**Restroom cleaning robot: product brief**

**Who needs it and why**
- Cleaning contractors and operators of airports, stations and malls can't staff night and between-rush restroom cleaning.
- They want a mobile robot with an arm that sprays and scrubs toilet bowls, urinals and basins by itself.

**What it must do**
- Scrub inside a bowl: 250 mm ahead of the robot's front, 300 mm above the floor.
- Carry 3 kg at the arm's end, on the ISO 9409-1-50-4-M6 interface that customers' other tools use.
- Hold at least 10 litres of water and 10 litres of cleaning solution, filled by hand.
- Work 4 hours on a charge at an average 350 W, from a 48 V supply.

**Where it must go**
- No wider than 550 mm and no longer than 850 mm, with the arm parked.
- Turn on the spot within a 1 m circle, and correct its position sideways in front of a bowl, where there is no room to shunt.
- Travel at 0.7 m/s or more.
- Keep its grip with a 10 mm dip under any one wheel.
- No more than 180 kg with empty tanks. One person must be able to roll it away with a flat battery.

**Safety and surroundings**
- Wet tile, splashes, disinfectant, people walking in.
- Stop within 250 mm from full speed on wet tile (friction 0.3), and never drive over a stair edge.
- Press on a person with no more than 120 N.
- A leak inside must not reach the electrics.

**Business**
- 100 robots a year.
- Middle-priced professional machine: cost counts, but so does repair on site.
- We have sheet metal, welding, machining, painting and assembly. Suppliers cover castings, mouldings, printed parts, gears, springs, electronics and surface treatment.

## Design

**What the brief comes down to**

Two full tanks add 26 kg to an estimated 145 kg, so the wheels carry 171 kg. The arm has three load cases: 3 kg at full stretch, a 100 N push at the brush, which I set as the contact limit, and water everywhere. Stopping on wet tile decides the speed.

**Standing and moving in a cubicle**

1. **The arm stands on the deck.** On the front face, half way up, it would reach down more easily. But its shoulder axis stands 140 mm off its mounting and the joint's cap another 70 mm beyond, so the robot would be about 920 mm long. On the deck, at 905 mm, the parked arm stays within the cabinet's outline.

2. **Four driven mecanum wheels, 203 mm.** Two driven wheels with casters are cheaper and also turn on the spot, but they must shunt to move sideways. The wheels measure 452 mm over their outer faces and so set the cabinet's width.

3. **The rear wheels hang on a rocker.** Mecanum wheels steer only while all four press on the floor. Four rigid wheels would leave one hanging over a dip, and springs would let the cabinet sway under the arm. A rocker with ±2° takes up 379 × tan 2° = 13 mm across the track. Until it meets its stop, the cabinet stands sideways on a triangle. Without arm and rocker it weighs about 115 kg. With that weight near the middle, 115 kg × 9.81 × 0.086 m = 97 N·m stands against about 57 N·m from the stretched arm. A 100 N push at shoulder height adds 105 N·m and tips it onto the stop, where 115 × 9.81 × 0.19 = 214 N·m hold.

4. **Speed follows from stopping.** On 45° rollers, friction of 0.3 gives 2.08 m/s². With 60 ms of delay, 0.8 m/s takes 0.8²/(2 × 2.08) + 0.8 × 0.06 = 0.20 m. That asks 171 × 2.08 × 0.1015/4 = 9 N·m of each wheel drive, which is rated at 11.5. Braking loads the front pair more, at most 18 N·m each against a peak of 30. Two floor sensors look through the front skirt and see the floor 283 mm ahead of the front wheels.

**Carrying an arm above two tanks**

5. **A welded frame carries the load and the shell only covers it.** A load-bearing shell would need heavy sheet round its door and hatch. Posts and rails of 30 × 30 × 2 mm tube carry a 15 mm aluminium plate for the arm. The 1.5 mm shell is lowered over them, and shims take up the scatter of both weldments.

6. **Heavy things low, electrics high.** The 16 kg battery lies between the axles and slides out sideways. The tanks stand in a tray at 327 mm, and the electronics on a shelf at 720 mm. The tray's floor has no screw holes: weld studs hold tanks and pumps, and a collar higher than the rim surrounds the cables.

7. **Two moulded HDPE tanks.** Inside, each is 362 × 130 × 287 mm, or about 13 litres after corners and flutes. Rotational moulding suits 200 tanks a year, as its tools are simple.

**Six joints from two modules**

8. **We build the arm.** A bought arm saves development. Our own lets a technician replace one joint, and runs straight from the 48 V battery. Six joints in two sizes make 300 modules of each size a year.

9. **Strain wave reducers, 100:1, with hollow shafts.** They are short and leave an 8 mm way for the harness. These are the loads with 3 kg centred 100 mm beyond the flange, using estimated link masses:

| Joint | Needed | Rated / peak |
|---|---|---|
| J1 | acceleration only, on a level floor | 64 / 107 N·m |
| J2 | about 57 N·m | 64 / 107 N·m |
| J3 | about 27 N·m | 64 / 107 N·m |
| J4 | about 8 N·m | 14 / 36 N·m |
| J5, J6 | less than J4 | 14 / 36 N·m |

   The wrist can't hold 100 N across the brush: 100 × 0.391 = 39 N·m at J5 is beyond its peak, so the controller's limit across the brush must be set lower. J4's rating leaves about 25 N for steady scrubbing. J2's brake holds 0.9 × 101 = 91 N·m. At J2's peak, the foot's bolt rows, 85 mm apart, see 107/0.085 = 1,260 N on two M8 screws.

10. **Reach.** The links are 270 and 256 mm, and from J4 to the brush's tip it is another 403 mm. With the upper arm dipped 30°, J3 stands at 910 mm and the arm clears the deck's edge by about 30 mm. The point in the bowl is then 627 mm away, and 659 mm is available.

**Scrubbing without wrecking the motor**

11. **The brush has its own bearing.** A brush on the bare gearmotor shaft would push every scrubbing force into the gearbox. A stainless lance runs in a bearing in an aluminium nose, and a circlip passes the thrust to the nose. A side push still levers on the motor's shaft, as one bearing can't hold the lance straight; 25 N at the tip puts about 25 × 99/33 = 75 N on it. That must be checked against the gearmotor's rating, and tested.

12. **Water stays outside the joints.** The spray tube and camera lead run in a 21 mm conduit along the arm. The harness fills the hollow joints, and a leak there would ruin six drives. The conduit's slack limits some poses.

**People close by**

13. **Sensors by direction.** Laser scanners at two corners see all round. The front has a safety edge with 26 mm of overtravel, used at 0.2 m/s, where stopping takes 22 mm. Sideways and backward the robot keeps to 0.3 m/s and a push of 100 N. That limit holds back the drives but not the moving mass: 171 × 0.3²/2 = 7.7 J takes 64 mm to stop at 120 N. So the sides and rear have safety edges too, and close to walls and people the robot keeps to 0.1 m/s in these directions, where stopping takes 8 mm. The side edges are only 25 mm deep, to keep within the width, and have 15 mm of overtravel. They lie low, on wheel covers that run unbroken from wheel to wheel to back them. The arm leaves its parked zone only with the wheels at rest and 2.5 m clear round it, or clear up to the walls.

**How the pieces are made**
- Chassis, frame and shell: laser-cut sheet and sawn stock, welded, then powder coated. No press tools are needed at 100 a year.
- Joint housings and elbow: A356 sand castings, milled at the seats. Die-casting tools wouldn't pay, and milling from solid wastes most of the metal.
- Arm tubes, foot, flanges and nose: turned aluminium.
- Rotor shafts: 42CrMo4, with ground journals.
- Console pod, tool body, conduit clip and outlet bush: sintered PA12, which allows bosses and ports without tools.
- Wheel covers: routed ABS.
- Lip rings, bands and rims: moulded rubber. Flat seals: cut from sheet.
- Bought: motors, reducers, bearings, brakes, wheels and their drives, battery, controllers, sensors, pumps, valves, brush, conduit and fittings.

**Cables and hoses**
- The battery's positive lead passes a lockable isolator behind the rear door.
- One trunk, through 50 mm holes, takes the chassis cables up to the shelf.
- 48 V and CAN run from joint to joint. Each tank has its own filler, pump and valve.

**Order of assembly**
1. Build the rotor, reducer and brake into each joint's housing, then add its output and board.
2. Weld the tub and rocker, ream the pivot in line, and pin the rocker in.
3. Bolt on the chassis plate and frame, then fit wheels, battery and skirts.
4. Fit tanks, pumps and electronics, and add the arm plate.
5. Lower the shell and shim it, then fit hatch and door.
6. Build the arm from the foot outward, threading the harness. Close the lids last.
7. Fit tool and conduit, calibrate, and test the stop circuit.

For service, the door and hatch open onto electronics and pumps. The battery comes out once the near skirt and one bar are off.

**Check against the brief**

| Target | Verdict |
|---|---|
| Width 550 mm | met: 528 mm over the side edges |
| Length 850 mm | met: 748 mm over the front and rear safety edges |
| 1 m turning circle | met: 863 mm |
| Sideways correction | met by the wheels |
| 0.7 m/s | met forward: 0.8 m/s; 0.3 m/s in other directions |
| Stop in 250 mm | met by calculation: 202 mm; to be tested on site tile |
| Stair edges | to be tested; forward margin 283 − 202 = 81 mm, backward 124 − 40 = 84 mm, sideways 74 − 40 = 34 mm |
| 10 mm dip | met: 13 mm |
| 180 kg empty | met by estimate: 145 kg; to be weighed |
| Rolled away by one person | brakes release from their own cells; effort to be tested |
| 10 litres each | met: about 13 |
| 4 h at 350 W, 48 V | met by calculation with the 40 Ah pack: 48 × 40 × 0.8/350 = 4.4 h with a fifth held back. A 30 Ah pack would give 48 × 30/350 = 4.1 h, but only when new and run flat, with no reserve for ageing. Wheels and chassis plate leave no room for a bigger pack, so the supplier must still confirm that 40 Ah fit into this size and 16 kg |
| 3 kg, ISO flange | met by estimate, centred 100 mm beyond the flange; at full stretch J2 has 7 N·m of its rating left, so the links must be weighed before release |
| Bowl reach | links reach it; conduit slack there to be tested |
| 120 N contact | limit set to 100 N, and the edges give further than the robot runs on: 26 mm against 22 at the front, 26 against 8 at the rear, 15 against 8 at the sides; to be tested, also at the bare corners between the edges, which need edges too if they press harder |
| Leak kept from electrics | missed at the pumps and valves: the pumps' motors lie 8 mm above the tray's floor, the valves' coils 26 mm and the standpipe's mouth 30 mm, so pumps and valves must be raised or be watertight. The rest is to be tested by emptying a full tank into the tray; the tray holds 5 litres and the rest drains to the floor, but a burst tank outruns the 11 mm standpipe, whose mouth lies only 4 mm below the rim. What runs over the tray falls on the chassis plate and flows off its edge. Even if none of the other 8 litres did, they would stand 8,000,000/(676 × 466) = 25 mm deep, and the collar round the plate's cable hole is 28 mm high. Foam rings seal the holes under the scanners, which stand in that flow and must be watertight themselves, and the drain hose's hole lies ahead of the tub |
| Splashes, disinfectant | not shown: cabinet and joints need a sealing class, and the bare aluminium of foot, tool flange, camera bracket and the tool's side cover a coating that resists disinfectant |
| Middle price | not costed; the arm is the risk, and has to be priced first |

Weak spots still open:
- The wrist loses scrubbing swing at large J1 angles, as the conduit winds up. The poses that bowls, urinals and basins need must be worked out, and the loop lengthened to suit.
- At 100 N sideways, the lance's circlip groove sees about 224 N/mm² before its notch factor, usually 2 to 3. The lance turns, so this bending alternates, and even a cold-drawn bar would tire: the stem must be made thicker.

design.py (build123d, millimetres) builds the pieces and their assembly, and ends with product, the parts list, where each made piece names the folder of its shop programs. Its other words: bodies: what moves as one, the first standing still; joins: how the copies of a body hold; joints: a tree, each at 0 in the pose drawn; stops: copies that meet at the end of a range; couples: gears, screws, belts and cables; rolls: how it runs on the floor; cables: drawn only; order: each copy with the way it comes from, and how far; show: about six seconds of the product at work; along: threaded on before the wire is fixed; yearly: how many are made in a year; spec: the ratings, loads, sizes and flows of such a product; drives: what moves each axis; tools: tool points with their payload; tolerances: datums, sizes and fits that matter, by piece. Part 1 of 5:

FILE: design.py
"""Restroom cleaning robot: a four-wheeled cabinet with a six-axis arm, a brush and a spray nozzle."""

from collections import defaultdict, namedtuple
from dataclasses import dataclass
from math import cos, hypot, radians, sin, tan

from build123d import *


# ---------------------------------------------------------------- cabinet
LENGTH, WIDTH, SKIN = 680, 470, 1.5
BELT, DECK, CROWN = 327, 905, 1040
SEAM_Z = 880  # the top skin is butt welded to the end panels here and ground flush
SLOPE_Z, SLOPE, FALL, RAMP = 932, 29, 38, 14
KNEE_X, DECK_X = 72, 162
LIGHT_Z, LIGHT_BAR, AMBER_BAR, AMBER_X = 359, (300, 16), (96, 14), 220
DOOR_W, DOOR_Z0, DOOR_Z1, DOOR_LAP = 380, 395, 865, 8
LOCK_Z, LOCK_D, LOCK_FLATS = 458, 16, 14
HINGE_Z, HINGE_H, HINGE_LEAF, HINGE_OUT, HINGE_GAP = (480, 780), 50, 24, 7.5, 4
SEAL_T, SEAL_GAP, DOOR_SEAL_W = 3, 2, 6  # the foam round door and hatch, free and squeezed
RIB, RIB_WALL, RIB_L, RIB_Z = 15, 1.5, 320, 658  # the frame inside the door
SHELL_SCREW_Y, SHELL_SCREW_Z, SHELL_HOLE, SHELL_WASHER, SHIM = (-150, 0, 150), 342, 7, (4.3, 15, 2), (16, 20, 3)
HATCH_W, HATCH_Z0, HATCH_Z1, HATCH_LAP = 400, 352, 872, 20
LOUVRE, LOUVRE_HOLE, LOUVRE_OUT, LOUVRE_Z, RELEASE_AT = 109, 92, 4, (462, 790), (217, 860)
POD_U0, POD_U1, POD_H, POD_W, POD_WALL = 22, 232, 37, 256, 3
POD_SCREWS = [(u, y) for u in (45, 185) for y in (-113, 113)]
SCREEN_U, SCREEN, SCREEN_PICTURE, SCREEN_LEDGE = 103, (130, 204, 3), (120, 192), 5
STOP_AT, STOP_D = (176, -172), 22
BUTTON_U, BUTTON_Y, BUTTON_H, BUTTON_D = 150, -113, 21, 8
FILLER_AT, FILLER_D = (56, 188), 30
SOLUTION_AT = (116, FILLER_AT[1])  # the second filler, behind the arm
GLAND_AT, GLAND_D, CONDUIT = (47, 10), 20, 21
PANEL_PLAY = 0.5  # a panel's hole is this much wider than the threaded barrel in it; the stop button's is to IEC 60947-5-1
ANTENNA, ANTENNA_H = (46, 12, 1), 22  # stuck inside the pod's far wall, outside the steel shell

# ---------------------------------------------------------------- chassis
SKIRT_Z, PLATE_Z, PLATE_T, SKIRT_T, SKIRT_R = 48, 291, 4, 2, 18
SKIRT_Y, SKIRT_RETURN, SKIRT_FLANGE = 233, 40, 26
ARCH_X, ARCH_Z = 272, 121
COVER_T, COVER_X = 6, 286
STAY, STAY_Z, STAY_SCREW_Y, RETURN_SCREW_Y = (424, 30, 6), (92, 255), 100, 204
DROP_SENSOR, DROP_Y, DROP_PITCH, DROP_TILT = (32, 20, 12), 172, 25, 45  # the four at the corners look outward, under the skirt's edge
LOOKOUT_AT, LOOKOUT_TILT, LOOKOUT_SLOT = (305, 255), 35, (38, 10)  # two more look ahead, through slots in the front skirt
SONAR_AT, SONAR_D = (307, 198), 18
LOW_SONAR_AT, REAR_SONAR_AT = (0, 146), (110, 130)  # just above the safety edges: one in each side skirt, and two in the rear skirt
STUD_L, STUD_FLANGE, STUD_HOLE = 10, (5.5, 1), 6.5  # M4 weld studs to ISO 13918, and the holes that clear their flanges
DEPTH_CAMERA_Z, DOCK_Z, DOCK_PITCH, UNIT_BODY, UNIT_FACE, UNIT_DEPTH, EDGE_Z, EDGE_DEPTH = 210, 140, 90, (70, 24), 4, 18, 62, 36
SIDE_EDGE, EDGE_LEAD_X = (616, 25), -30  # length and depth of the edges on the wheel covers, and where their leads go in
WHEEL_X, WHEEL_R, WHEEL_W, WHEEL_Y = 200, 101.5, 73, 189.5
ROLLERS, ROLLER_R, ROLLER_L, ROLLER_PIN = 12, 14.5, 72, 8
TUB_L, TUB_Y, TUB_Z, TUB_T, TUB_FLANGE = 580, 135, 32, 4, 45
DRIVE_D, DRIVE_L, DRIVE_FLANGE, DRIVE_T, DRIVE_PITCH, AXLE_D, KEY = 80, 126, 96, 10, 76, 20, 6
PIVOT_Z, PIVOT_D, ROCK, ROCKER_END, ROCKER_WEB_H, ROCKER_T, ROCKER_PLAY = 120, 12, 2, (116, 110), 90, 6, 1.5
PIVOT_BUSH, PIVOT_HEAD, PIVOT_CLIP, BULKHEAD_TOP = (14, 20, 1), (16, 3), (10, 20, 1.2), 165
BATTERY, BATTERY_PLAY, BATTERY_SOCKET, BATTERY_HANDLE, GUIDE, GUIDE_T = (186, 262, 220), 1.5, (40, 170), (120, 42, 120), 25, 3
BAR, BAR_Z, BAR_PITCH, BAR_FOAM, CHEEK_HOLE_AT = (228, 25, 4), 222, 210, (170, 3), (145, 240)
SCANNER_AT, SCANNER_PITCH = (300, 198), 28

# ---------------------------------------------------------------- frame and equipment
TUBE, TUBE_WALL, POST_X, POST_Y = 30, 2, 230, 160
PAD, PAD_PITCH = (90, 36, 6), 66
RAIL_X0, RAIL_X1, CROSS_X = -245, 325, (-230, 60)
TRAY_T, TRAY_H, SHELF_T, SHELF_Z, SHELF_LIP = 3, 37, 2, 720, 20
ARM_PLATE_X0, ARM_PLATE_W, ARM_PLATE_T, ARM_BOLT_X = 165, 420, 15, (178, 312)
TRUNK_AT, TRUNK_D, SHELF_HOLE_AT, TRUNK_COLLAR = (135, 0), 50, (54, 0), (70, 2, 45)
PLATE_COLLAR_H, SCANNER_SEAL = 28, (35, 52, 1.5)  # they keep a flood on the chassis plate out of the tub; the foam rings are squeezed by a third under the scanners' rims
TRAY_SIDE_GAP, DRAIN_AT, DRAIN_D, DRAIN_TAIL, STANDPIPE = 11, (300, -42), 20, 24, (11, 14, 30)
BLIND_NUT, BLIND_NUT_DEPTH = (9, 12), 10
TANK, TANK_X, TANK_WALL, TANK_R, PORT_AT, PORT_D, BUNG_D, BUNG_SEAT, TAIL_Z, TAIL_OUT = (370, 138, 295), -115, 4, 22, (146, 30), 32, 25, 3, 26, 44
FLUTE_R, FLUTE_DEPTH, FLOAT_Z, FLOAT_H, FLOAT_TRAVEL = 30, 6, -255, 22, 205
STRAP_W, STRAP_T, STRAP_FOOT, DIVIDER = 25, 2, 24, (280, 50, 3)
TANK_PLAY, STRAP_FOAM, SLEEVE_D, SLEEVE_BORE = 2, (300, 6), 10, 7
STRAP_L, STRAP_H = TANK[0] + 2 * TANK_PLAY, TANK[2] + STRAP_FOAM[1] * 2 / 3  # the foam is squeezed by a third
EAR, EAR_T, SOCKET_H = 7, 2, 6
Unit = namedtuple("Unit", "x y z length width height columns rows turn", defaults=(1, 1, 0))  # columns and rows of sockets on its lid
TRAY_TOP, SHELF_TOP = BELT + TRAY_T, SHELF_Z + SHELF_T
CONTROLLER = Unit(-90, 72, SHELF_TOP, 205, 135, 44, 5)
COMPUTER = Unit(-100, -72, SHELF_TOP, 180, 125, 55, 11)
CONVERTER = Unit(160, 102, SHELF_TOP, 130, 70, 40, 4)
IO_MODULE = Unit(160, 32, SHELF_TOP, 110, 44, 34, 8, 2)
POWER_UNIT = Unit(160, -42, SHELF_TOP, 120, 72, 66, 4, 4)
RELAY = Unit(160, -116, SHELF_TOP, 100, 45, 90, 9, 3)
WHEEL_RELEASE = Unit(-229, 0, SHELF_TOP, 100, 38, 70, 2, 1, 90)
ISOLATOR = Unit(WHEEL_RELEASE.x, -103, SHELF_TOP, 46, 40, 70, 2, 1, 90)
CHARGE_SOCKET = Unit(WHEEL_RELEASE.x, -ISOLATOR.y, SHELF_TOP, 46, 40, 50, 1, 1, 90)
PUMPS = [Unit(220, y, TRAY_TOP, 150, 64, 66) for y in (-85, 85)]
MANIFOLD = Unit(250, 0, TRAY_TOP, 90, 44, 60)
LEAK_SENSOR = Unit(285, 160, TRAY_TOP, 36, 24, 22)

# ---------------------------------------------------------------- arm
BASE_X, BASE_Y = 246, -130
SHOULDER_H, UPPER_ARM, FOREARM, WRIST_OFFSET, FLANGE_OUT = 140, 270, 256, 103.5, 89
UPPER_ANGLE, FORE_ANGLE, WRIST_ANGLE, TOOL_SWING = 168, 92, 34, -24
FOOT_D, FOOT_T, FOOT_PCD, FOOT_POCKET, FOOT_DOWEL_PCD, FOOT_HOLE = 140, 12, 120, 16, 118, 30
FOOT_DOWEL_D, FOOT_DOWEL_DEPTH, FOOT_SLOT_TRAVEL = 6, 9, 2  # one dowel stands in a reamed hole, the other in a slot that points at it
FOOT_GAP, FOOT_SEAL = 3, (154, 2)  # the skin is cut out round the foot, and a rubber ring closes the gap
ELBOW_RISE, ELBOW_WALL, UPPER_WAIST, UPPER_BORE, FORE_WAIST, FORE_BORE, CLIP_AT = 78, 4.5, 85, 76, 71, 56, 112
# tool flange to ISO 9409-1-50-4-M6
ISO_SPIGOT, ISO_RECESS, ISO_PCD, ISO_STEP, ISO_DOWEL, DOWEL_POSITION = 63, 31.5, 50, 6, 6, 0.03
TOOL_SOCKET_D, TOOL_SOCKET_Z, FLANGE_WEB = 12, 17.5, 16
TOOL_FLAT, TOOL_FLAT_W = 1, 16  # depth and width of the flat on which the tool socket's collar seals
TOOL_BOARD_D, TOOL_BOARD_R, TOOL_SPACER, TOOL_PLUG_X, TOOL_PLUG_H = 48, 19, 3, 16, 10
SOCKET_DEPTH, BAND_W, BAND_T, GAP, BLEND, EDGE, RADIAL_SCREWS, SCREW_IN = 10, 9.5, 1.5, 2, 5, 1, 8, 5
LINK_PIN, LEAD_IN, SPIGOT_RELIEF = (4, 8), 0.5, 0.3
FIT, SPIGOT_FIT, SEAT, PRESS, BOND, FLAT = 0.04, 0.08, 0.01, 0.02, 0.06, 0.5
SPLINE_H, SHIELD_T, WEB, TUBE_D, TUBE_BORE, ROTOR_BORE, STUB_D = 7, 3, 4, 10, 9, 11, 16
WAVE_H, BUSH_D, BUSH_H, CABLE_WAY, TUBE_SEAL = 1, 16, 4.5, 8, (14, 3)
BRAKE_D, BRAKE_H, BRAKE_LUG = 45, 14, 2
ENCODER_D, ENCODER_BORE, ENCODER_H, ENCODER_GAP, HUB_NECK, HUB_GRIP = 30, 15, 2.5, 1.3, 12, 6  # the gap lies between disc and board
DISC_SHIM = (15.1, 21, 1)  # a pack of DIN 988 shims behind each disc, chosen from 0.1 to 1.9 thick so that the disc lies 0.4 from its chip
BEARING_SINK, TRACK_UNDER = 3, 0.1  # the front bearing's depth in the shield, and how much the seal's track is thinner than the bearing's seat
SNAP_T, SNAP_W, SNAP_SLOT, SNAP_IN_BORE, SNAP_IN_SHAFT = 1.2, 1.75, 1.3, 0.6, 0.4  # the snap rings' section, and the width and depths of their grooves
COLUMN_R, LONG_POST, SHORT_POST, TOP_POST, POST_STUD = 26, 18, 12, 16, 6
BOARD_D, BOARD_HOLE, BOARD_T, NOTCH_X, NOTCH_W, RETAINER_T = 66, 13, 1.6, 23, 26, 1.5
# Radius and angle of the board's sockets, which all face the lid, the height of the crimped contacts in them and that of the plugs
BRANCH_PLUG, TUBE_PLUG, MOTOR_PLUG, BRAKE_PLUG, CONTACT_H, PLUG_H, BRAKE_PLUG_H = (27, 94), (27, 146), (28.5, 240), (18.5, 0), 6, 17.5, 8
BOARD_Z = BRAKE_LUG + LONG_POST
MOTOR_DISC_Z, OUTPUT_DISC_Z = BOARD_Z - ENCODER_GAP - ENCODER_H, BOARD_Z + BOARD_T + ENCODER_GAP
RETAINER_Z = BOARD_Z + BOARD_T + SHORT_POST
LID_Z = RETAINER_Z + RETAINER_T + TOP_POST
CAP_Z, RIM_H, RIM_SQUEEZE, LID_LIP, LID_EDGE, STRETCH = 54, 7, 1, 4, 1.5, 1.4
WIRE_D, THIN_WIRE_D, WIRE_BEND, PLUG_PITCH = 1.5, 1.2, 5.5, 3
BUS_Z, MOTOR_LEAD_Z, BYPASS_Z = (BOARD_Z + BOARD_T + PLUG_H + rise for rise in (7, 5.6, 9))  # the heights at which the wires run level under the lid
RATIO = 100


@dataclass(frozen=True)
class Size:
    """One size of joint module. Its axis is z, the cap up and the output down; the branch points along +x."""

    name: str
    barrel: float
    branch: float
    reach: float  # from the crossing of the axes to the output seam, and to the branch's face
    socket: float
    reducer: float  # this and all that follows
    spline: float
    cup: float
    ring_h: float
    hat_t: float
    outer_pcd: float
    inner_pcd: float
    outer_screws: int
    inner_screws: int
    stator: float
    stack: float
    winding: float
    magnet: float
    journal: float
    bearing: float
    bearing_w: float
    bulkhead_under: float
    bulkhead: float
    seal_w: float

    def __post_init__(self):
        end = GAP - self.reach
        hat = end + SPLINE_H + 1 + self.ring_h
        shoulder = hat + self.hat_t + SHIELD_T
        front = shoulder - BEARING_SINK - self.bearing_w
        vars(self).update(end=end, hat=hat, shoulder=shoulder, stack_z=shoulder + 2 + self.winding, top=self.bulkhead + CAP_Z, mouth=self.bulkhead + CAP_Z - LID_LIP - RIM_H,
                          band_seat=self.branch - 2 * BAND_T, lid=self.barrel - 14, collar=self.journal + self.bearing_w / 2,
                          front=front, track=self.journal - TRACK_UNDER, track_end=front - SNAP_SLOT - 1, seal=self.journal + 6, seal_z=front - 3 - self.seal_w)


LARGE = Size("large", 100, 97, 60, 88, 90, 70, 51, 18, 3, 84, 62, 12, 16, 70, 16, 4, 42, 20, 32, 7, 6, 16, 4)
SMALL = Size("small", 78, 75, 49, 66, 70, 50, 36, 15, 2, 64, 44, 8, 8, 50, 10, 3, 30, 17, 26, 5, 2, 10, 3)
FOOT_H = SKIN + SHOULDER_H - LARGE.reach
UPPER_TUBE = UPPER_ARM - 2 * LARGE.reach
FORE_TUBE = FOREARM - ELBOW_RISE - SMALL.reach
ELBOW_OUT = LARGE.reach + 2 * SMALL.reach - WRIST_OFFSET
FLANGE_L = FLANGE_OUT - SMALL.reach

# ---------------------------------------------------------------- tool, measured from the flange face
ADAPTER_D, ADAPTER_T, NECK_D, NECK_BORE, NECK_END, COLLAR_END = 72, 8, 38, 24, 68, 58
BODY_START, BODY_D, BODY_END, BODY_WALL, NOSE_D, NOSE_T = 42, 64, 175, 3, 44, 5
BRUSH_MOTOR, BRUSH_PCD, BRUSH_SHAFT, BRUSH_BOSS = (36, 70), 28, 8, 19
O_RING, O_RING_Z, O_GROOVE, GASKET_T, GASKET_GAP = (33, 2.5), 60, (33.4, 3.3), 1, 0.8
LANCE_START, LANCE_END, COUPLING, BRUSH_D, TOOL_TIP = 178, 272, (16, 20), 23, 302
NOSE_L, NOSE_BARREL, NOSE_FLANGE, STEM_D, NOSE_BEARING = 36, 22, (38, 6), 8, (16, 5)
NOSE_GASKET_T, NOSE_GASKET_GAP = 3, 2.4  # free and squeezed; it takes up the scatter of the body's printed end wall
NOSE_SPIGOT, NOSE_SEAL_W, CIRCLIP = 21.5, 4, (7.6, 11, 0.8)  # groove, outside and thickness of a DIN 471 ring for 8 mm
SADDLE_X, VALVE_Z, VALVE_PITCH = 39, 138, 34
SADDLE_T, PILOT_HOLE = 15, (2.3, 9)  # the saddle and the side cover's pad reach into the motor's room, so their screws' holes stay blind
SIDE_COVER, SIDE_COVER_ANGLE, SIDE_COVER_Z, SIDE_SCREW_PITCH = (30, 44, 1.5), 255, 123, (21, 35)
SIDE_WINDOW, SIDE_PAD_T = (14, 26), 12
BRACKET_X, BRACKET_W, BRACKET_T, CAMERA, CAMERA_Z, LENS_THREAD = -47, 50, 3, (29, 29, 42), 50, 12
INLET_Z, INLET_D, OUTLET_Z, SPRAY_TUBE, TUBE_Y, LEAD_Y = 88, 14, 94, 6, -2.3, 3.4

X, Y, Z = Vector(1, 0, 0), Vector(0, 1, 0), Vector(0, 0, 1)
ON_END = (Align.CENTER, Align.CENTER, Align.MIN)
PITCH = {3: 0.5, 4: 0.7, 6: 1, 8: 1.25, 12: 1}
SINK = {3: 6.9}
CLINCH = {3: (4.2, 6.3, 1.5), 4: (5.4, 7.9, 2), 6: (8.7, 11, 4)}  # shank, body and height of a self-clinching nut
Nut = namedtuple("Nut", "at way size")
Drilled = namedtuple("Drilled", "at along d depth tap tap_depth sink ream", defaults=(0, 0, 0, 0))


# ---------------------------------------------------------------- sketches and holes
def outline(corners):
    """A face through corners (x, y) or (x, y, radius)."""
    points, legs = [Vector(*c[:2]) for c in corners], []
    for k, (corner, p) in enumerate(zip(corners, points)):
        if len(corner) > 2 and corner[2]:
            a, b = (points[k - 1] - p).normalized(), (points[(k + 1) % len(points)] - p).normalized()
            half = radians(a.get_angle(b)) / 2
            legs.append([p + a * (corner[2] / tan(half)), p + (a + b).normalized() * (corner[2] / sin(half) - corner[2]), p + b * (corner[2] / tan(half))])
        else:
            legs.append([p])
    edges = []
    for leg, after in zip(legs, legs[1:] + legs[:1]):
        if len(leg) == 3:
            edges.append(Edge.make_three_point_arc(*leg))
        if (after[0] - leg[-1]).length > 1e-6:
            edges.append(Edge.make_line(leg[-1], after[0]))
    return Face(Wire(edges))


def strip(path, t):
    """The section of a bent sheet whose one face follows path; the metal lies on its left."""
    points, other = [Vector(*c[:2]) for c in path], []
    ways = [(b - a).normalized() for a, b in zip(points, points[1:])]
    for corner, p, a, b in zip(path, points, ways[:1] + ways, ways + ways[-1:]):
        q = p + Z.cross(a + b) * (t / (1 + a.dot(b)))
        other.append((q.X, q.Y, corner[2] + (-t if a.cross(b).Z > 0 else t)) if len(corner) > 2 else (q.X, q.Y))
    return outline(list(path) + other[::-1])


def mirrored(half):
    """Corners from the middle to the right end, completed about x = 0."""
    return [(-c[0], *c[1:]) for c in half[::-1]] + list(half)


def ring(bore, d, z0, z1):
    return [(bore / 2, z0), (d / 2, z0), (d / 2, z1), (bore / 2, z1)]


def turned(profile, plane=Plane.XY, mode=Mode.ADD):
    """Revolves a profile of (radius, height) corners about the plane's normal."""
    return revolve(plane * (Plane.XZ * outline(profile)), axis=Axis(plane.origin, plane.z_dir), mode=mode)


def cut_groove(root, z0, z1):
    turned(ring(root, root + 8, z0, z1), mode=Mode.SUBTRACT)


def polar(r, angle, z=0):
    return Vector(r * cos(radians(angle)), r * sin(radians(angle)), z)


def angles(count, start=0):
    return [start + 360 * k / count for k in range(count)]


def tapped(at, along, size, depth):
    """A blind thread; the tap drill goes three pitches deeper."""
    return Drilled(Vector(at), Vector(along), size - PITCH[size], depth + 3 * PITCH[size], size, depth)


def tapped_through(at, along, size, wall):
    return Drilled(Vector(at), Vector(along), size - PITCH[size], wall + 3.5 * PITCH[size], size, wall + 2 * PITCH[size])


def clear(at, along, d, wall, sink=0):
    return Drilled(Vector(at), Vector(along), d, wall + 1, sink=sink)


def reamed(at, along, d, depth):
    return Drilled(Vector(at), Vector(along), d - 0.2, depth, ream=d)


def nut_holes(nuts, t):
    return [clear(n.at, -Vector(n.way), CLINCH[n.size][0], t) for n in nuts]


def drill(holes):
    """Cuts the holes, with their threads and countersinks, out of the part being built."""
    tools = []
    for h in holes:
        r = (h.ream or h.d) / 2
        mouth = [(h.tap / 2, -0.2), (h.tap / 2, h.tap_depth), (r, h.tap_depth)] if h.tap else [(h.sink / 2, -0.2), (h.sink / 2, 0), (r, h.sink / 2 - r)] if h.sink else [(r, -0.2)]
        section = Plane(h.at, z_dir=h.along) * (Plane.XZ * outline([(0, -0.2), *mouth, (r, h.depth), (0, h.depth + 0.6 * r)]))
        tools.append(Solid.revolve(section, 360, Axis(h.at, h.along)))
    add(tools, mode=Mode.SUBTRACT)


def threads(holes):
    return [{"male": False, "d": h.tap, "pitch": PITCH[h.tap], "from": tuple(h.at), "to": tuple(h.at + h.along * h.tap_depth)} for h in holes if h.tap]


def thread(male, d, pitch, start, end):
    return {"male": male, "d": d, "pitch": pitch, "from": start, "to": end}


def frame(origin, z, x=None):
    return Plane(origin, x_dir=x, z_dir=z).location


# ---------------------------------------------------------------- joint module: made pieces
BRANCH = Plane((0, 0, 0), x_dir=Z, z_dir=X)
RADIAL_ANGLES = angles(RADIAL_SCREWS, 180 / RADIAL_SCREWS)
COLUMN_ANGLES = angles(3, 60)
SEATS = (0, 1, 3)  # the housing's bores that take reducer, stator and rear bearing


def reducer_angles(s):
    return angles(s.outer_screws, 180 / s.outer_screws)


def socket_profile(s, face):
    """The end of a socket, from its floor over the lead-in and face to the band's seat."""
    return [(s.socket / 2, face - SOCKET_DEPTH), (s.socket / 2, face - 0.4), (s.socket / 2 + 0.4, face), (s.band_seat / 2, face), (s.band_seat / 2, face - BAND_W)]


def socket_holes(s, face):
    """Countersunk holes round a socket and, last, the hole of its dowel; face is the plane of its end, with the normal pointing out."""
    wall = (s.band_seat - s.socket) / 2
    *spots, (pin, way) = [(face.from_local_coords(polar(s.band_seat / 2, a, -SCREW_IN)), face.origin - face.from_local_coords(polar(1, a))) for a in RADIAL_ANGLES + [0]]
    return [clear(at, inward, 3.4, wall, SINK[3]) for at, inward in spots] + [reamed(pin, way, LINK_PIN[0], wall + 1)]


def spigot_holes(s, z, bore, pin=0):
    wall = (s.socket - bore) / 2
    return [tapped_through(polar(s.socket / 2, a, z), -polar(1, a), 3, wall) for a in RADIAL_ANGLES] + [reamed(polar(s.socket / 2, pin, z), -polar(1, pin), LINK_PIN[0], wall + 1)]


def cut_socket(s, face):
    inside = socket_profile(s, 0)
    turned([(0, -SOCKET_DEPTH), *inside, (s.barrel / 2 + 3, -BAND_W), (s.barrel / 2 + 3, 5), (0, 5)], face, Mode.SUBTRACT)


def housing_skin(s, stock=0):
    """The solid T of barrel and branch; a pattern has stock on its three ends."""
    r, z0, z1 = s.barrel / 2, s.end - stock, s.mouth + stock
    with BuildPart() as skin:
        wall = [(r, z0), (r, z1)] if stock else [(r - EDGE, z0), (r, z0 + EDGE), (r, z1 - EDGE), (r - EDGE, z1)]
        turned([(0, z0), *wall, (0, z1)], Plane((0, 0, 0), x_dir=-X, z_dir=Z))
        with BuildSketch(Plane.YZ):
            Circle(s.branch / 2)
        extrude(amount=s.reach + stock)
        fillet([e for e in skin.edges() if e.geom_type not in (GeomType.CIRCLE, GeomType.LINE)], BLEND)
    return skin.part


def housing_bores(s):
    """Diameter and end of each bore, from the output end to the bulkhead's top."""
    return [(s.reducer, s.shoulder), (s.stator + BOND, s.stack_z + s.stack), (s.stator - 3, s.bulkhead_under), (s.bearing + SEAT, s.bulkhead_under + s.bearing_w + WAVE_H), (s.bearing - 3, s.bulkhead)]


def cable_pocket(s):
    """The cored passage from the branch to the board's room, round the stator's sleeve"""
    sleeve, floor = s.stator / 2 + 4, s.shoulder + 12
    with BuildPart() as pocket:
        with BuildSketch(Plane.YZ.offset(sleeve - 9)) as section:
            Circle(s.socket / 2 - 5)
            split(bisect_by=Plane.XZ.offset(-floor), keep=Keep.BOTTOM)
            fillet(section.vertices().group_by(Axis.Y)[0], 6)
        extrude(amount=s.reach - sleeve + 13)
        turned([(sleeve - 1, floor + 1), (s.reducer / 2, floor + 1, 3), (s.reducer / 2, s.bulkhead + 1), (sleeve - 1, s.bulkhead + 1)])
        turned(ring(0, 2 * sleeve, floor - 1, s.bulkhead), mode=Mode.SUBTRACT)
    return pocket.part


def housing_holes(s):
    return [*(tapped(polar(s.outer_pcd / 2, a, s.shoulder), Z, 3, 7.5) for a in reducer_angles(s)),
            *(tapped(polar(COLUMN_R, a, s.bulkhead), -Z, 3, 5.5) for a in COLUMN_ANGLES),
            clear((s.stator / 2 + 4, 0, s.bulkhead_under - 3), -X, 5, 6),  # the motor's leads pass before their contacts go into the plug
            *socket_holes(s, BRANCH.offset(s.reach))]


def make_housing(s):
    skin, pocket = housing_skin(s), cable_pocket(s)
    with BuildPart() as housing:
        add(skin)
        steps, z = [(0, s.end)], s.end
        for k, (d, end) in enumerate(housing_bores(s) + [(s.reducer, s.mouth)]):
            mouth = [(d / 2 + LEAD_IN, z), (d / 2, z + LEAD_IN)] if k in SEATS else [(d / 2, z)]
            steps, z = steps + mouth + [(d / 2, end)], end
        turned(steps + [(0, s.mouth)], mode=Mode.SUBTRACT)
        add(pocket, mode=Mode.SUBTRACT)
        cut_socket(s, BRANCH.offset(s.reach))
        drill(housing_holes(s))
    return housing.part


def rotor_profile(s, stock=0):
    """The tube seal's seat inside; the track for wave generator and lip seal, front journal, magnet seat, collar, rear journal, the brake's stub and the encoder's seat; stock is left for grinding."""
    t, j, m, c = s.track / 2 + stock, (s.journal + SEAT) / 2 + stock, s.collar / 2, s.collar / 2 + 1.5
    start, front, stop, rear, disc = s.end + 1, s.front + s.bearing_w, s.stack_z + s.stack, s.bulkhead_under, s.bulkhead + MOTOR_DISC_Z - DISC_SHIM[2]
    stub, seat, end, seal = (STUB_D + PRESS) / 2 + stock, (ENCODER_BORE + PRESS) / 2 + stock, disc + DISC_SHIM[2] + ENCODER_H, TUBE_SEAL[0] / 2
    return [(ROTOR_BORE / 2, start + TUBE_SEAL[1]), (seal, start + TUBE_SEAL[1]), (seal, start + 0.3), (seal + 0.3, start), (t - 0.4, start), (t, start + 0.4), (t, s.track_end - 0.5), (j, s.track_end), (j, front), (m, front), (m, stop),
            (c, stop), (c, stop + 2), (m, stop + 2), (m, rear), (j, rear), (j, s.bulkhead + 1), (stub, s.bulkhead + 1), (stub, disc), (seat, disc), (seat, end - 0.4), (seat - 0.4, end), (ROTOR_BORE / 2, end)]


def rotor_groove(s):
    """Root, start and end of the groove whose snap ring holds the front bearing against the collar"""
    return s.journal - 2 * SNAP_IN_SHAFT, s.front - SNAP_SLOT, s.front


def rotor_flats(s):
    """Height, start and end of the flats that drive the wave generator and the brake's hub"""
    return [(s.journal / 2 - FLAT, s.end + 1, s.end + SPLINE_H + 5), (STUB_D / 2 - FLAT, s.bulkhead + 1, s.bulkhead + MOTOR_DISC_Z - DISC_SHIM[2])]


def make_rotor_shaft(s):
    with BuildPart() as shaft:
        turned(rotor_profile(s))
        cut_groove(*rotor_groove(s))
        for x, z0, z1 in rotor_flats(s):
            with Locations((x + 0.5, 0, z0)):
                Box(1, s.journal, z1 - z0, align=ON_END, mode=Mode.SUBTRACT)
    return shaft.part


def shield_profile(s):
    """The front bearing slides into an H6 seat from above. The lip seal, which keeps the reducer's grease out of the motor, goes in from below once the inner ring is pressed on through its seat."""
    r, seat, hub, seal, lip, low = (s.reducer - FIT) / 2, (s.bearing + SEAT) / 2, s.bearing / 2 + 3, s.seal / 2, s.seal / 2 - 0.75, s.seal_z - 0.5
    return [(seal + 0.4, low), (hub, low), (hub, s.shoulder - SHIELD_T), (r, s.shoulder - SHIELD_T), (r, s.shoulder - 0.4), (r - 0.4, s.shoulder), (seat + 0.4, s.shoulder), (seat, s.shoulder - 0.4),
            (seat, s.front), (lip, s.front), (lip, s.seal_z + s.seal_w), (seal, s.seal_z + s.seal_w), (seal, low + 0.4)]


def shield_groove(s):
    """Root, start and end of the groove whose snap ring holds the bearing on the seat's floor"""
    return s.bearing + 2 * SNAP_IN_BORE, s.front + s.bearing_w, s.front + s.bearing_w + SNAP_SLOT


def shield_holes(s):
    return [clear(polar(s.outer_pcd / 2, a, s.shoulder), -Z, 3.4, SHIELD_T) for a in reducer_angles(s)]


def make_end_shield(s):
    with BuildPart() as shield:
        turned(shield_profile(s))
        turned(ring(0, *shield_groove(s)), mode=Mode.SUBTRACT)
        drill(shield_holes(s))
    return shield.part


def output_profile(s):
    r, rim, tip, pilot, bore = (s.socket - SPIGOT_FIT) / 2, s.socket / 2 - 7, -s.reach - SOCKET_DEPTH, (s.spline + FIT) / 2, (TUBE_D + BOND) / 2
    return [(CABLE_WAY / 2, s.end - WEB, 0.8), (rim, s.end - WEB), (rim, tip), (r - 0.5, tip), (r, tip + 0.5), (r, s.end + 1.5), (pilot, s.end + 1.5), (pilot, s.end),
            (bore + 0.3, s.end), (bore, s.end - 0.3), (bore, tube_ends(s)[0]), (CABLE_WAY / 2, tube_ends(s)[0])]  # the cable tube stops on a rounded lip that covers its edge


def output_holes(s):
    return [*(clear(polar(s.inner_pcd / 2, a, s.end - WEB), Z, 3.4, WEB) for a in angles(s.inner_screws)), *spigot_holes(s, -s.reach - SCREW_IN, s.socket - 14)]


def make_output_flange(s):
    with BuildPart() as flange:
        turned(output_profile(s))
        drill(output_holes(s))
    return flange.part


def tube_ends(s):
    return s.end - WEB + 1, s.bulkhead + OUTPUT_DISC_Z + HUB_GRIP


def make_cable_tube(s):
    with BuildPart() as tube:
        turned(ring(TUBE_BORE, TUBE_D, *tube_ends(s)))
    return tube.part


def encoder_hub_profile():
    """z = 0 is the disc's face. The hub stops on the cable tube's end, and is drawn off by its collar for service; the shims between collar and disc set the sensor's gap"""
    seat, bore, neck, collar, top = (ENCODER_BORE - BOND) / 2, (TUBE_D - PRESS) / 2, (HUB_NECK - FIT) / 2, ENCODER_H + DISC_SHIM[2], RETAINER_Z - OUTPUT_DISC_Z - 0.3
    return [(bore + 0.3, 0), (seat - 0.3, 0), (seat, 0.3), (seat, collar), (seat + 2, collar), (seat + 2, collar + 2), (neck, collar + 2), (neck, top - 0.4), (neck - 0.4, top),
            (TUBE_BORE / 2, top), (TUBE_BORE / 2, HUB_GRIP), (bore, HUB_GRIP), (bore, 0.3)]


def make_encoder_hub():
    with BuildPart() as hub:
        turned(encoder_hub_profile())
    return hub.part


def tube_bush_profile():
    """Guides the hub's neck; the harness runs in over its rounded mouth, which stands still and covers the turning edge"""
    r, bore = BUSH_D / 2 + 0.03, (HUB_NECK + FIT) / 2
    return [(bore + 0.3, -4), (r - 0.4, -4), (r, -3.6), (r, RETAINER_T), (r + 1.5, RETAINER_T), (r + 1.5, BUSH_H, 1), (CABLE_WAY / 2, BUSH_H, 3), (CABLE_WAY / 2, 1), (bore, 1), (bore, -3.7)]


def make_tube_bush():
    with BuildPart() as bush:
        turned(tube_bush_profile())
    return bush.part


RETAINER_HOLES = [reamed((0, 0, RETAINER_T), -Z, BUSH_D, RETAINER_T + 1)]


def make_retainer():
    """The three-armed plate that carries the tube bush and takes the harness ties"""
    with BuildPart() as plate:
        with BuildSketch():
            Circle(12)
            with PolarLocations(COLUMN_R / 2, 3, COLUMN_ANGLES[0]):
                SlotCenterToCenter(COLUMN_R, 7)
            with PolarLocations(COLUMN_R, 3, COLUMN_ANGLES[0]):
                Circle(1.6, mode=Mode.SUBTRACT)
        extrude(amount=RETAINER_T)
        drill(RETAINER_HOLES)
    return plate.part


def make_drive_board():
    with BuildPart() as board:
        with BuildSketch():
            Circle(BOARD_D / 2)
            Circle(BOARD_HOLE / 2, mode=Mode.SUBTRACT)
            with Locations((NOTCH_X + 10, 0)):
                RectangleRounded(20, NOTCH_W, 3, mode=Mode.SUBTRACT)  # the leads come up through this notch
            with PolarLocations(COLUMN_R, 3, COLUMN_ANGLES[0]):
                Circle(1.6, mode=Mode.SUBTRACT)
        extrude(amount=BOARD_T)
    return board.part


def rim_profile(s):
    """The bevelled rubber rim that seals between housing and lid, at its free height."""
    r, pilot, inner, top = s.barrel / 2 - 1, s.reducer / 2 - 0.2, s.lid / 2 - 2, RIM_H + RIM_SQUEEZE
    return [(pilot - 2, -2), (pilot, -2), (pilot, 0), (r, 0), (r, 1.5), (s.lid / 2 + 0.5, top), (inner, top), (inner, RIM_H - 3), (pilot - 2, 1)]


def make_cap_rim(s):
    with BuildPart() as rim:
        turned(rim_profile(s))
    return rim.part


def lid_profile(s):
    """Flat inside, from rim to rim, so that the wires turn freely under it; z = 0 rests on the standoffs."""
    h, r = CAP_Z - LID_Z, s.lid / 2
    return [(0, 0), (r - 2.5, 0), (r - 2.5, h - LID_LIP + 0.4), (r - 2.1, h - LID_LIP), (r, h - LID_LIP), (r, h, LID_EDGE), (0, h)]


def lid_holes():
    return [clear(polar(COLUMN_R, a, CAP_Z - LID_Z), -Z, 3.4, CAP_Z - LID_Z, SINK[3]) for a in COLUMN_ANGLES]


def make_lid(s):
    with BuildPart() as lid:
        turned(lid_profile(s))
        drill(lid_holes())
    return lid.part


def band_profile(s):
    return ring(s.band_seat - STRETCH, s.branch, -BAND_W, 0)


def make_cover_band(s):
    with BuildPart() as band:
        turned(band_profile(s))
    return band.part


GAP_SEAL_LIP = 1.5


def make_gap_seal(s):
    """A slim face seal, moulded for this gap and stretched on the output flange; its lip runs on the housing's end."""
    bore, heel, tip = (s.socket - STRETCH) / 2, s.socket / 2 + 2, s.branch / 2 + 0.25
    with BuildPart() as seal:
        turned([(bore, 0), (heel, 0), (heel, 0.7), (tip, GAP_SEAL_LIP), (tip, GAP + 0.3), (tip - 0.5, GAP + 0.3), (heel - 0.3, GAP_SEAL_LIP + 0.1), (heel - 1.2, GAP), (bore, GAP)])
    return seal.part


# ---------------------------------------------------------------- joint module: bought pieces
def make_ring(bore, d, z0, z1):
    with BuildPart() as piece:
        turned(ring(bore, d, z0, z1))
    return piece.part


def make_stator(s):
    with BuildPart() as stator:
        turned(ring(s.magnet + 1, s.stator, 0, s.stack))
        coil = (s.stator - s.magnet) / 2 - 4
        with Locations((0, 0, s.stack / 2)), PolarLocations(s.magnet / 2 + 1.2 + coil / 2, 12):
            Box(coil, s.magnet / 4.5, s.stack + 2 * s.winding)
    return stator.part


def make_magnet_rotor(s):
    return make_ring(s.collar + BOND, s.magnet, 0, s.stack)


def make_wave_washer(s):
    return make_ring(s.bearing - 5, s.bearing - 0.5, 0, WAVE_H)  # 2.5 high when free; flat at its fitted height


def make_snap_ring(bore):
    with BuildPart() as snap:
        with BuildSketch():
            Circle(bore / 2 + SNAP_W)
            Circle(bore / 2, mode=Mode.SUBTRACT)
            Rectangle(bore, bore / 8, align=(Align.MIN, Align.CENTER), mode=Mode.SUBTRACT)
        extrude(amount=SNAP_T)
    return snap.part


def make_lip_seal(shaft, d, width):
    """A radial shaft seal with its lip at the free size, near z = 0; its section is drawn solid"""
    r = shaft / 2
    with BuildPart() as seal:
        turned([(r + 0.5, 0), (d / 2, 0), (d / 2, width), (r + 0.5, width), (r + 0.5, width / 2), (r - 0.2, width / 4)])
    return seal.part


def make_clinch_nut(size):
    shank, body, height = CLINCH[size]
    with BuildPart() as nut:
        turned([(size / 2, -0.9), (shank / 2, -0.9), (shank / 2, 0), (body / 2, 0), (body / 2, height), (size / 2, height)])
    return nut.part


def race(r, width):
    """The balls, as one ridge that runs in the outer ring's groove."""
    return [(r, width / 2 - 1), (r + 0.8, width / 2), (r, width / 2 + 1)]


def make_bearing_inner(bore, d, width):
    r = bore / 2 + 0.16 * (d - bore)
    with BuildPart() as inner:
        turned([(bore / 2, 0), (r, 0), *race(r, width), (r, width), (bore / 2, width)])
    return inner.part


def make_bearing_outer(bore, d, width):
    r = bore / 2 + 0.16 * (d - bore) + 0.05
    with BuildPart() as outer:
        turned([(d / 2, 0), (r, 0), *race(r, width), (r, width), (d / 2, width)])
    return outer.part


def make_flexspline(s):
    r, top = s.cup / 2, s.hat + s.hat_t
    with BuildPart() as hat:
        turned([(r - 0.8, s.end + 1), (r, s.end + 1), (r, top - 0.8), (s.spline / 2 + 1, top - 0.8), (s.spline / 2 + 1, s.hat), (s.reducer / 2 - FIT, s.hat), (s.reducer / 2 - FIT, top), (r - 0.8, top)])
        drill([clear(polar(s.outer_pcd / 2, a, top), -Z, 3.4, s.hat_t) for a in reducer_angles(s)])
    return hat.part


def make_circular_spline(s):
    with BuildPart() as spline:
        turned(ring(s.cup + 0.2, s.spline, s.end, s.end + SPLINE_H))
        drill([clear(polar(s.inner_pcd / 2, a, s.end), Z, 3.4, SPLINE_H) for a in angles(s.inner_screws)])
    return spline.part


def make_wave_generator(s):
    with BuildPart() as generator:
        x, z0, z1 = rotor_flats(s)[0]
        turned(ring(s.track - PRESS, s.cup - 1.8, z0, s.end + SPLINE_H))
        turned(ring(s.track - PRESS, s.journal + 5, s.end + SPLINE_H, z1))
        with Locations((x + FIT + 0.5, 0, z0)):
            Box(1, 8, z1 - z0, align=ON_END)
    return generator.part


def inner_ring_holes(s):
    return [tapped(polar(s.inner_pcd / 2, a, s.end + SPLINE_H), Z, 3, 7) for a in angles(s.inner_screws)]


def make_roller_inner(s):
    """The crossed roller bearing's inner ring, with the rollers standing out of it as one V."""
    r, z0, mid = s.spline / 2, s.end + SPLINE_H, s.hat - s.ring_h / 2
    with BuildPart() as inner:
        turned([(s.cup / 2 + 1, z0), (r, z0), (r, mid - 3), (r + 3, mid), (r, mid + 3), (r, s.hat - 1), (s.cup / 2 + 1, s.hat - 1)])
        drill(inner_ring_holes(s))
    return inner.part


def make_roller_outer(s):
    r, z0, mid = s.spline / 2 + 0.05, s.hat - s.ring_h, s.hat - s.ring_h / 2
    with BuildPart() as outer:
        turned([(r, z0), (s.reducer / 2 - FIT / 2, z0), (s.reducer / 2 - FIT / 2, s.hat), (r, s.hat), (r, mid + 3), (r + 3, mid), (r, mid - 3)])
        drill([clear(polar(s.outer_pcd / 2, a, z0), Z, 3.4, s.ring_h) for a in reducer_angles(s)])
    return outer.part


def make_brake_body():
    with BuildPart() as brake:
        turned([(19, 0), (BRAKE_D / 2, 0), (BRAKE_D / 2, BRAKE_H), (10.5, BRAKE_H), (10.5, 4.6), (19, 4.6), (19, 2.4), (10.5, 2.4), (10.5, 0)])
        with BuildSketch():
            with PolarLocations(COLUMN_R - 2, 3, COLUMN_ANGLES[0]):
                SlotCenterToCenter(4, 7)
        extrude(amount=BRAKE_LUG)
        drill([clear(polar(COLUMN_R, a), Z, 3.2, BRAKE_LUG) for a in COLUMN_ANGLES])
    return brake.part


def make_brake_disc():
    with BuildPart() as disc:
        turned(ring(STUB_D, 20, 1, 11))
        turned(ring(20, 36, 2.5, 4.5))
        with Locations((STUB_D / 2 - FLAT + FIT + 0.5, 0, 1)):
            Box(1, 7, 10, align=ON_END)
    return disc.part


def make_standoff(length):
    with BuildPart() as standoff:
        with BuildSketch():
            RegularPolygon(2.75, 6, major_radius=False)
        extrude(amount=length)
        turned(ring(0, 3, -POST_STUD, 0))
        turned(ring(0, 3, length - 7, length), mode=Mode.SUBTRACT)
    return standoff.part


def make_cap_screw(d, length):
    head, key = {3: (5.5, 2.5), 4: (7, 3), 6: (10, 5), 8: (13, 6)}[d]
    with BuildPart() as screw:
        turned([(0, -length), (0.38 * d, -length), (d / 2, 0.12 * d - length), (d / 2, 0), (head / 2, 0), (head / 2, 0.9 * d), (head / 2 - 0.1 * d, d), (0, d)])
        with BuildSketch(Plane.XY.offset(d)):
            RegularPolygon(key / 2, 6, major_radius=False)
        extrude(amount=-0.55 * d, mode=Mode.SUBTRACT)
    return screw.part


def make_flat_screw(d, length):
    with BuildPart() as screw:
        turned([(0, -length), (0.4 * d, -length), (d / 2, 0.1 * d - length), (d / 2, -0.62 * d), (1.12 * d, 0), (0, 0)])
        with BuildSketch():
            RegularPolygon({3: 1, 4: 1.25}[d], 6, major_radius=False)
        extrude(amount=-0.44 * d, mode=Mode.SUBTRACT)
    return screw.part


def make_button_screw(d, length):
    with BuildPart() as screw:
        turned([(0, -length), (0.38 * d, -length), (d / 2, 0.12 * d - length), (d / 2, 0), (0.95 * d, 0), (0.95 * d, 0.1 * d), (0.7 * d, 0.42 * d), (0.4 * d, 0.55 * d), (0, 0.55 * d)])
        with BuildSketch(Plane.XY.offset(0.55 * d)):
            RegularPolygon(0.31 * d, 6, major_radius=False)
        extrude(amount=-0.33 * d, mode=Mode.SUBTRACT)
    return screw.part


def make_tapping_screw(length):
    with BuildPart() as screw:
        turned([(0, -length), (0.3, -length), (1.45, 2.3 - length), (1.45, 0), (2.75, 0), (2.75, 1.4), (1.8, 2.4), (0, 2.4)])
    return screw.part


def make_dowel(d, length):
    with BuildPart() as pin:
        turned([(0, 0), (0.4 * d, 0), (d / 2, 0.1 * d), (d / 2, length - 0.1 * d), (0.4 * d, length), (0, length)])
    return pin.part


# ---------------------------------------------------------------- links
FOOT_BOLTS = [polar(FOOT_PCD / 2, a) for a in angles(4, 45)]
FOOT_DOWELS = [polar(FOOT_DOWEL_PCD / 2, a) for a in angles(2)]


def foot_profile():
    s = LARGE
    return [(48, 0), (FOOT_D / 2 - 0.5, 0), (FOOT_D / 2, 0.5), (FOOT_D / 2, FOOT_T, 6), (s.branch / 2, 40, 40), (s.branch / 2, FOOT_H - BAND_W), *socket_profile(s, FOOT_H)[::-1],
            (s.socket / 2 - 3, FOOT_H - SOCKET_DEPTH), (s.socket / 2 - 3, 40), (48, 18)]


def foot_holes():
    return [*(clear(p, Z, 9, FOOT_T) for p in FOOT_BOLTS), reamed(FOOT_DOWELS[0], Z, FOOT_DOWEL_D, FOOT_DOWEL_DEPTH), *socket_holes(LARGE, Plane.XY.offset(FOOT_H))]


def make_foot():
    with BuildPart() as foot:
        turned(foot_profile())
        with BuildSketch(Plane.XY.offset(FOOT_T)):
            with PolarLocations(FOOT_PCD / 2 + 8, 4, 45):
                SlotCenterToCenter(16, FOOT_POCKET)
        extrude(amount=FOOT_H, mode=Mode.SUBTRACT)
        with BuildSketch():
            with Locations(FOOT_DOWELS[1]):
                SlotCenterToCenter(FOOT_SLOT_TRAVEL, FOOT_DOWEL_D + FIT)
        extrude(amount=FOOT_DOWEL_DEPTH, mode=Mode.SUBTRACT)
        drill(foot_holes())
    return foot.part


def make_foot_seal():
    """Stretched on the foot and bonded to the skin."""
    return make_ring(FOOT_D - STRETCH, FOOT_SEAL[0], 0, FOOT_SEAL[1])


def link_profile(s, length, waist, bore, flare):
    """A waisted tube from z = 0 to length, with a spigot beyond each end. It seats on its shoulders, and the spigots stay clear of the sockets' floors."""
    r, tip = (s.socket - SPIGOT_FIT) / 2, SPIGOT_RELIEF - SOCKET_DEPTH
    half = [(bore / 2, tip), (r - 0.5, tip), (r, tip + 0.5), (r, 0), (s.branch / 2 - 0.4, 0), (s.branch / 2, 0.4), (s.branch / 2, 7, 80), (waist / 2, flare, 2.5 * flare)]
    return half + [(c[0], length - c[1], *c[2:]) for c in half[::-1]]


UPPER_PROFILE = link_profile(LARGE, UPPER_TUBE, UPPER_WAIST, UPPER_BORE, 56)
FORE_PROFILE = link_profile(SMALL, FORE_TUBE, FORE_WAIST, FORE_BORE, 22)
UPPER_HOLES = spigot_holes(LARGE, -SCREW_IN, UPPER_BORE) + spigot_holes(LARGE, UPPER_TUBE + SCREW_IN, UPPER_BORE)
FORE_HOLES = spigot_holes(SMALL, -SCREW_IN, FORE_BORE) + spigot_holes(SMALL, FORE_TUBE + SCREW_IN, FORE_BORE, 180)


def make_upper_arm():
    with BuildPart() as tube:
        turned(UPPER_PROFILE)
        drill(UPPER_HOLES)
    return tube.part


def make_forearm():
    with BuildPart() as tube:
        turned(FORE_PROFILE)
        drill(FORE_HOLES)
    return tube.part


ELBOW_ENDS = [(LARGE, Plane((0, ELBOW_OUT, 0), x_dir=Z, z_dir=Y)), (SMALL, Plane((0, 0, ELBOW_RISE), x_dir=Y, z_dir=Z))]
ELBOW_HOLES = [h for s, face in ELBOW_ENDS for h in socket_holes(s, face)]
ELBOW_COLLAR = 11


def elbow_body(hollow=False, beyond=0):
    """Round sections fanned through a quarter turn, from the J3 socket to the forearm's; hollow gives the room inside."""
    y0, z0, y1, z1 = ELBOW_OUT - ELBOW_COLLAR, LARGE.branch / 2, SMALL.branch / 2, ELBOW_RISE - ELBOW_COLLAR
    sections = []
    for turn in range(0, 91, 9):
        s, c = sin(radians(turn)), cos(radians(turn)) * (turn < 90)
        inner, outer = Vector(0, y0 - (y0 - y1) * s, z1 - (z1 - z0) * c), Vector(0, y0 - (y0 + y1) * s * (1 + 0.16 * c * c), z1 - (z1 + z0) * c * (1 + 0.16 * s * s))
        wall = hollow * (ELBOW_WALL + 2.5 * cos(radians(2 * turn)) ** 4)
        sections.append(Wire.make_circle((inner - outer).length / 2 - wall, Plane((inner + outer) / 2, x_dir=(inner - outer).normalized(), z_dir=X.cross(inner - outer))))
    with BuildPart() as body:
        add(Solid.make_loft(sections))
        for (s, face), section in zip(ELBOW_ENDS, (sections[0], sections[-1])):
            extrude(Face(section), amount=ELBOW_COLLAR + beyond, dir=face.z_dir)
    return body.part


def make_elbow():
    skin, room = elbow_body(), elbow_body(True, 1)
    with BuildPart() as elbow:
        add(skin)
        add(room, mode=Mode.SUBTRACT)
        for s, face in ELBOW_ENDS:
            cut_socket(s, face)
        drill(ELBOW_HOLES)
    return elbow.part


def flange_profile():
    """z = 0 is the tool face; the socket for the J6 output lies behind it."""
    s, back = SMALL, -FLANGE_L
    return [(0, -ISO_STEP), (ISO_RECESS / 2, -ISO_STEP), (ISO_RECESS / 2, -0.4), (ISO_RECESS / 2 + 0.4, 0), (ISO_SPIGOT / 2 - 0.5, 0), (ISO_SPIGOT / 2, -0.5), (ISO_SPIGOT / 2, -ISO_STEP),
            (s.branch / 2 - 1.5, -ISO_STEP), (s.branch / 2, -ISO_STEP - 1.5), (s.branch / 2, back + BAND_W), *((r, back - z) for r, z in socket_profile(s, 0)[::-1]),
            (s.socket / 2 - 3, back + SOCKET_DEPTH), (s.socket / 2 - 3, -FLANGE_WEB), (0, -FLANGE_WEB)]

ISO_BOLTS = [polar(ISO_PCD / 2, a) for a in angles(4, 45)]
FLANGE_BACK = Plane((0, 0, -FLANGE_L), x_dir=X, z_dir=-Z)
TOOL_SOCKET = Plane((SMALL.branch / 2 - TOOL_FLAT, 0, TOOL_SOCKET_Z - FLANGE_L), x_dir=Z, z_dir=X)
TOOL_BOARD_SCREWS = [polar(TOOL_BOARD_R, a) for a in COLUMN_ANGLES]
FLANGE_HOLES = [*(tapped(p - Z * FLANGE_WEB, Z, 3, 6.5) for p in TOOL_BOARD_SCREWS),
                *(tapped(p, -Z, 6, 10.5) for p in ISO_BOLTS), reamed(polar(ISO_PCD / 2, 90), -Z, ISO_DOWEL, 7), tapped_through(TOOL_SOCKET.origin, -X, TOOL_SOCKET_D, 7.5), *socket_holes(SMALL, FLANGE_BACK)]


def make_tool_flange():
    with BuildPart() as flange:
        turned(flange_profile())
        with BuildSketch(TOOL_SOCKET):
            Rectangle(TOOL_FLAT_W, SMALL.branch)
        extrude(amount=TOOL_FLAT, mode=Mode.SUBTRACT)
        drill(FLANGE_HOLES)
    return flange.part


def make_tool_board():
    with BuildPart() as board:
        with BuildSketch():
            Circle(TOOL_BOARD_D / 2)
            with Locations(*TOOL_BOARD_SCREWS):
                Circle(1.6, mode=Mode.SUBTRACT)
        extrude(amount=BOARD_T)
    return board.part


def make_tool_socket():
    with BuildPart() as socket:
        turned([(0, -9), (TOOL_SOCKET_D / 2, -9), (TOOL_SOCKET_D / 2, 0), (7.5, 0), (7.5, 3), (5.5, 3), (5.5, 9), (0, 9)])
    return socket.part


CLIP_EYE = Vector(-68, -8)
CLIP_W, CLIP_WALL, CLIP_SLIT, CLIP_EAR = 12, 3.5, 1, 5
CLIP_SCREWS = [Vector(CLIP_SLIT / 2 + CLIP_EAR, k * (FORE_WAIST / 2 + 7), 0) for k in (-1, 1)]


def make_clip_half(eye):
    """A half collar for the forearm; the one on -x carries the conduit's eye, the other takes the screws' heads."""
    side, ear = (-1, 9) if eye else (1, CLIP_EAR)
    with BuildPart() as clip:
        with BuildSketch():
            Circle(FORE_WAIST / 2 + CLIP_WALL)
            Rectangle(CLIP_SLIT + 2 * ear, FORE_WAIST + 22)
            if eye:
                with Locations(CLIP_EYE):
                    Circle(CONDUIT / 2 + 3.5 + CLIP_WALL)
                with Locations(CLIP_EYE * 0.63):
                    Rectangle(22, 12)
                with Locations(CLIP_EYE):
                    Circle(CONDUIT / 2 + 3.5, mode=Mode.SUBTRACT)
            Circle(FORE_WAIST / 2, mode=Mode.SUBTRACT)
        extrude(amount=CLIP_W / 2, both=True)
        split(bisect_by=Plane((side * CLIP_SLIT / 2, 0, 0), z_dir=X * side))
        drill([clear(p, -X, 2.3 if eye else 3.2, 16) for p in CLIP_SCREWS])
    return clip.part


# ---------------------------------------------------------------- tool
BODY_SCREW_Z = BODY_START + 7
BODY_SCREW_ANGLES = angles(3)
ADAPTER_PROFILE = [(NECK_BORE / 2, -4), (ISO_RECESS / 2 - 0.5, -4), ((ISO_RECESS - FIT) / 2, -3.5), ((ISO_RECESS - FIT) / 2, 0), (ADAPTER_D / 2, 0), (ADAPTER_D / 2, ADAPTER_T), (NECK_D / 2, ADAPTER_T),
                   (NECK_D / 2, BODY_START), (NECK_D / 2 - 0.6, BODY_START), (NECK_D / 2 - 0.6, NECK_END - 0.6), (NECK_D / 2 - 1.2, NECK_END), (NECK_BORE / 2, NECK_END)]
ADAPTER_HOLES = [*(clear(p, Z, 6.6, ADAPTER_T) for p in ISO_BOLTS), reamed(polar(ISO_PCD / 2, 90), Z, ISO_DOWEL, ADAPTER_T + 1),
                 *(tapped_through(polar(NECK_D / 2 - 0.6, a, BODY_SCREW_Z), -polar(1, a), 3, (NECK_D - NECK_BORE) / 2) for a in BODY_SCREW_ANGLES)]
ADAPTER_GROOVE = (O_GROOVE[0], O_RING_Z - O_GROOVE[1] / 2, O_RING_Z + O_GROOVE[1] / 2)
COLLAR_R = NECK_D / 2 + 4
INLET = Plane(polar(BODY_D / 2 + 2, 235, INLET_Z), x_dir=polar(1, 145), z_dir=polar(1, 235))
OUTLET = Plane((BODY_D / 2 + 1, 0, OUTLET_Z), x_dir=Y, z_dir=X)
SIDE = Plane(polar(BODY_D / 2 + 1, SIDE_COVER_ANGLE, SIDE_COVER_Z), x_dir=polar(1, SIDE_COVER_ANGLE + 90), z_dir=polar(1, SIDE_COVER_ANGLE))
SIDE_SCREWS = [Vector(a * SIDE_SCREW_PITCH[0] / 2, b * SIDE_SCREW_PITCH[1] / 2) for a in (-1, 1) for b in (-1, 1)]


def make_tool_adapter():
    with BuildPart() as adapter:
        turned(ADAPTER_PROFILE)
        cut_groove(*ADAPTER_GROOVE)
        drill(ADAPTER_HOLES)
    return adapter.part


def make_o_ring(bore, cord):
    with BuildPart() as o_ring:
        Torus((bore + cord) / 2, cord / 2)
    return o_ring.part


def make_tool_body():
    r, bore, nose = BODY_D / 2, NECK_D / 2 - 0.4, BODY_END - NOSE_T
    with BuildPart() as body:
        turned([(0, BODY_START), (COLLAR_R, BODY_START), (COLLAR_R, COLLAR_END, 6), (r, 72, 20), (r, 150, 40), (NOSE_D / 2, BODY_END, 3), (0, BODY_END)])
        for port in (INLET, OUTLET):
            turned(ring(0, INLET_D + 8, -6, 0), port)
        turned([(0, BODY_START), (bore + 0.8, BODY_START), (bore, BODY_START + 2), (bore, NECK_END + 2), (r - BODY_WALL, 79, 5), (r - BODY_WALL, 149, 36), (NOSE_D / 2 - 1, nose), (0, nose)], mode=Mode.SUBTRACT)
        with BuildSketch(Plane.YZ.offset(SADDLE_X)):
            with Locations((0, VALVE_Z)):
                RectangleRounded(20, VALVE_PITCH + 10, 5)
        extrude(amount=-SADDLE_T)
        with BuildSketch(SIDE):
            RectangleRounded(*SIDE_COVER[:2], 4.5)
        extrude(amount=-SIDE_PAD_T)
        with BuildSketch(SIDE):
            RectangleRounded(*SIDE_WINDOW, 4)
        extrude(amount=-SIDE_PAD_T, mode=Mode.SUBTRACT)
        drill([clear((0, 0, nose), Z, NOSE_SPIGOT + 0.4, NOSE_T), *(clear(port.origin, -port.z_dir, INLET_D + 0.3, 7) for port in (INLET, OUTLET)),
               *(clear(polar(BRUSH_PCD / 2, a, BODY_END), -Z, 3.4, NOSE_T) for a in angles(4, 45)),
               *(clear(polar(COLLAR_R, a, BODY_SCREW_Z), -polar(1, a), 3.4, 5) for a in BODY_SCREW_ANGLES),
               *(Drilled(Vector(SADDLE_X, 0, VALVE_Z + k * VALVE_PITCH / 2), -X, *PILOT_HOLE) for k in (-1, 1)),
               *(Drilled(SIDE.from_local_coords(p), -SIDE.z_dir, *PILOT_HOLE) for p in SIDE_SCREWS)])
    return body.part


def make_side_cover(gasket=False):
    """Closes the window through which tube and lead are laid round the motor. Its gasket is drawn at the free thickness"""
    with BuildPart() as cover:
        with BuildSketch():
            RectangleRounded(*SIDE_COVER[:2], 4.5)
            with Locations(*SIDE_SCREWS):
                Circle(1.6, mode=Mode.SUBTRACT)
            if gasket:
                RectangleRounded(*SIDE_WINDOW, 4, mode=Mode.SUBTRACT)
        extrude(amount=GASKET_T if gasket else SIDE_COVER[2])
    return cover.part


def make_outlet_bush():
    with BuildPart() as bush:
        turned([(0, -6), (INLET_D / 2, -6), (INLET_D / 2, 0), (INLET_D / 2 + 1.5, 0), (INLET_D / 2 + 1.5, 2), (0, 2)])
        drill([clear((y, 0, 2), -Z, d, 8) for y, d in ((TUBE_Y, SPRAY_TUBE), (LEAD_Y, 4))])
    return bush.part


NOSE_SEAT = NOSE_L - NOSE_SEAL_W - 1.5 - NOSE_BEARING[1]
NOSE_HOLES = [clear(polar(BRUSH_PCD / 2, a, NOSE_GASKET_GAP), Z, 3.4, NOSE_FLANGE[1]) for a in angles(4, 45)]
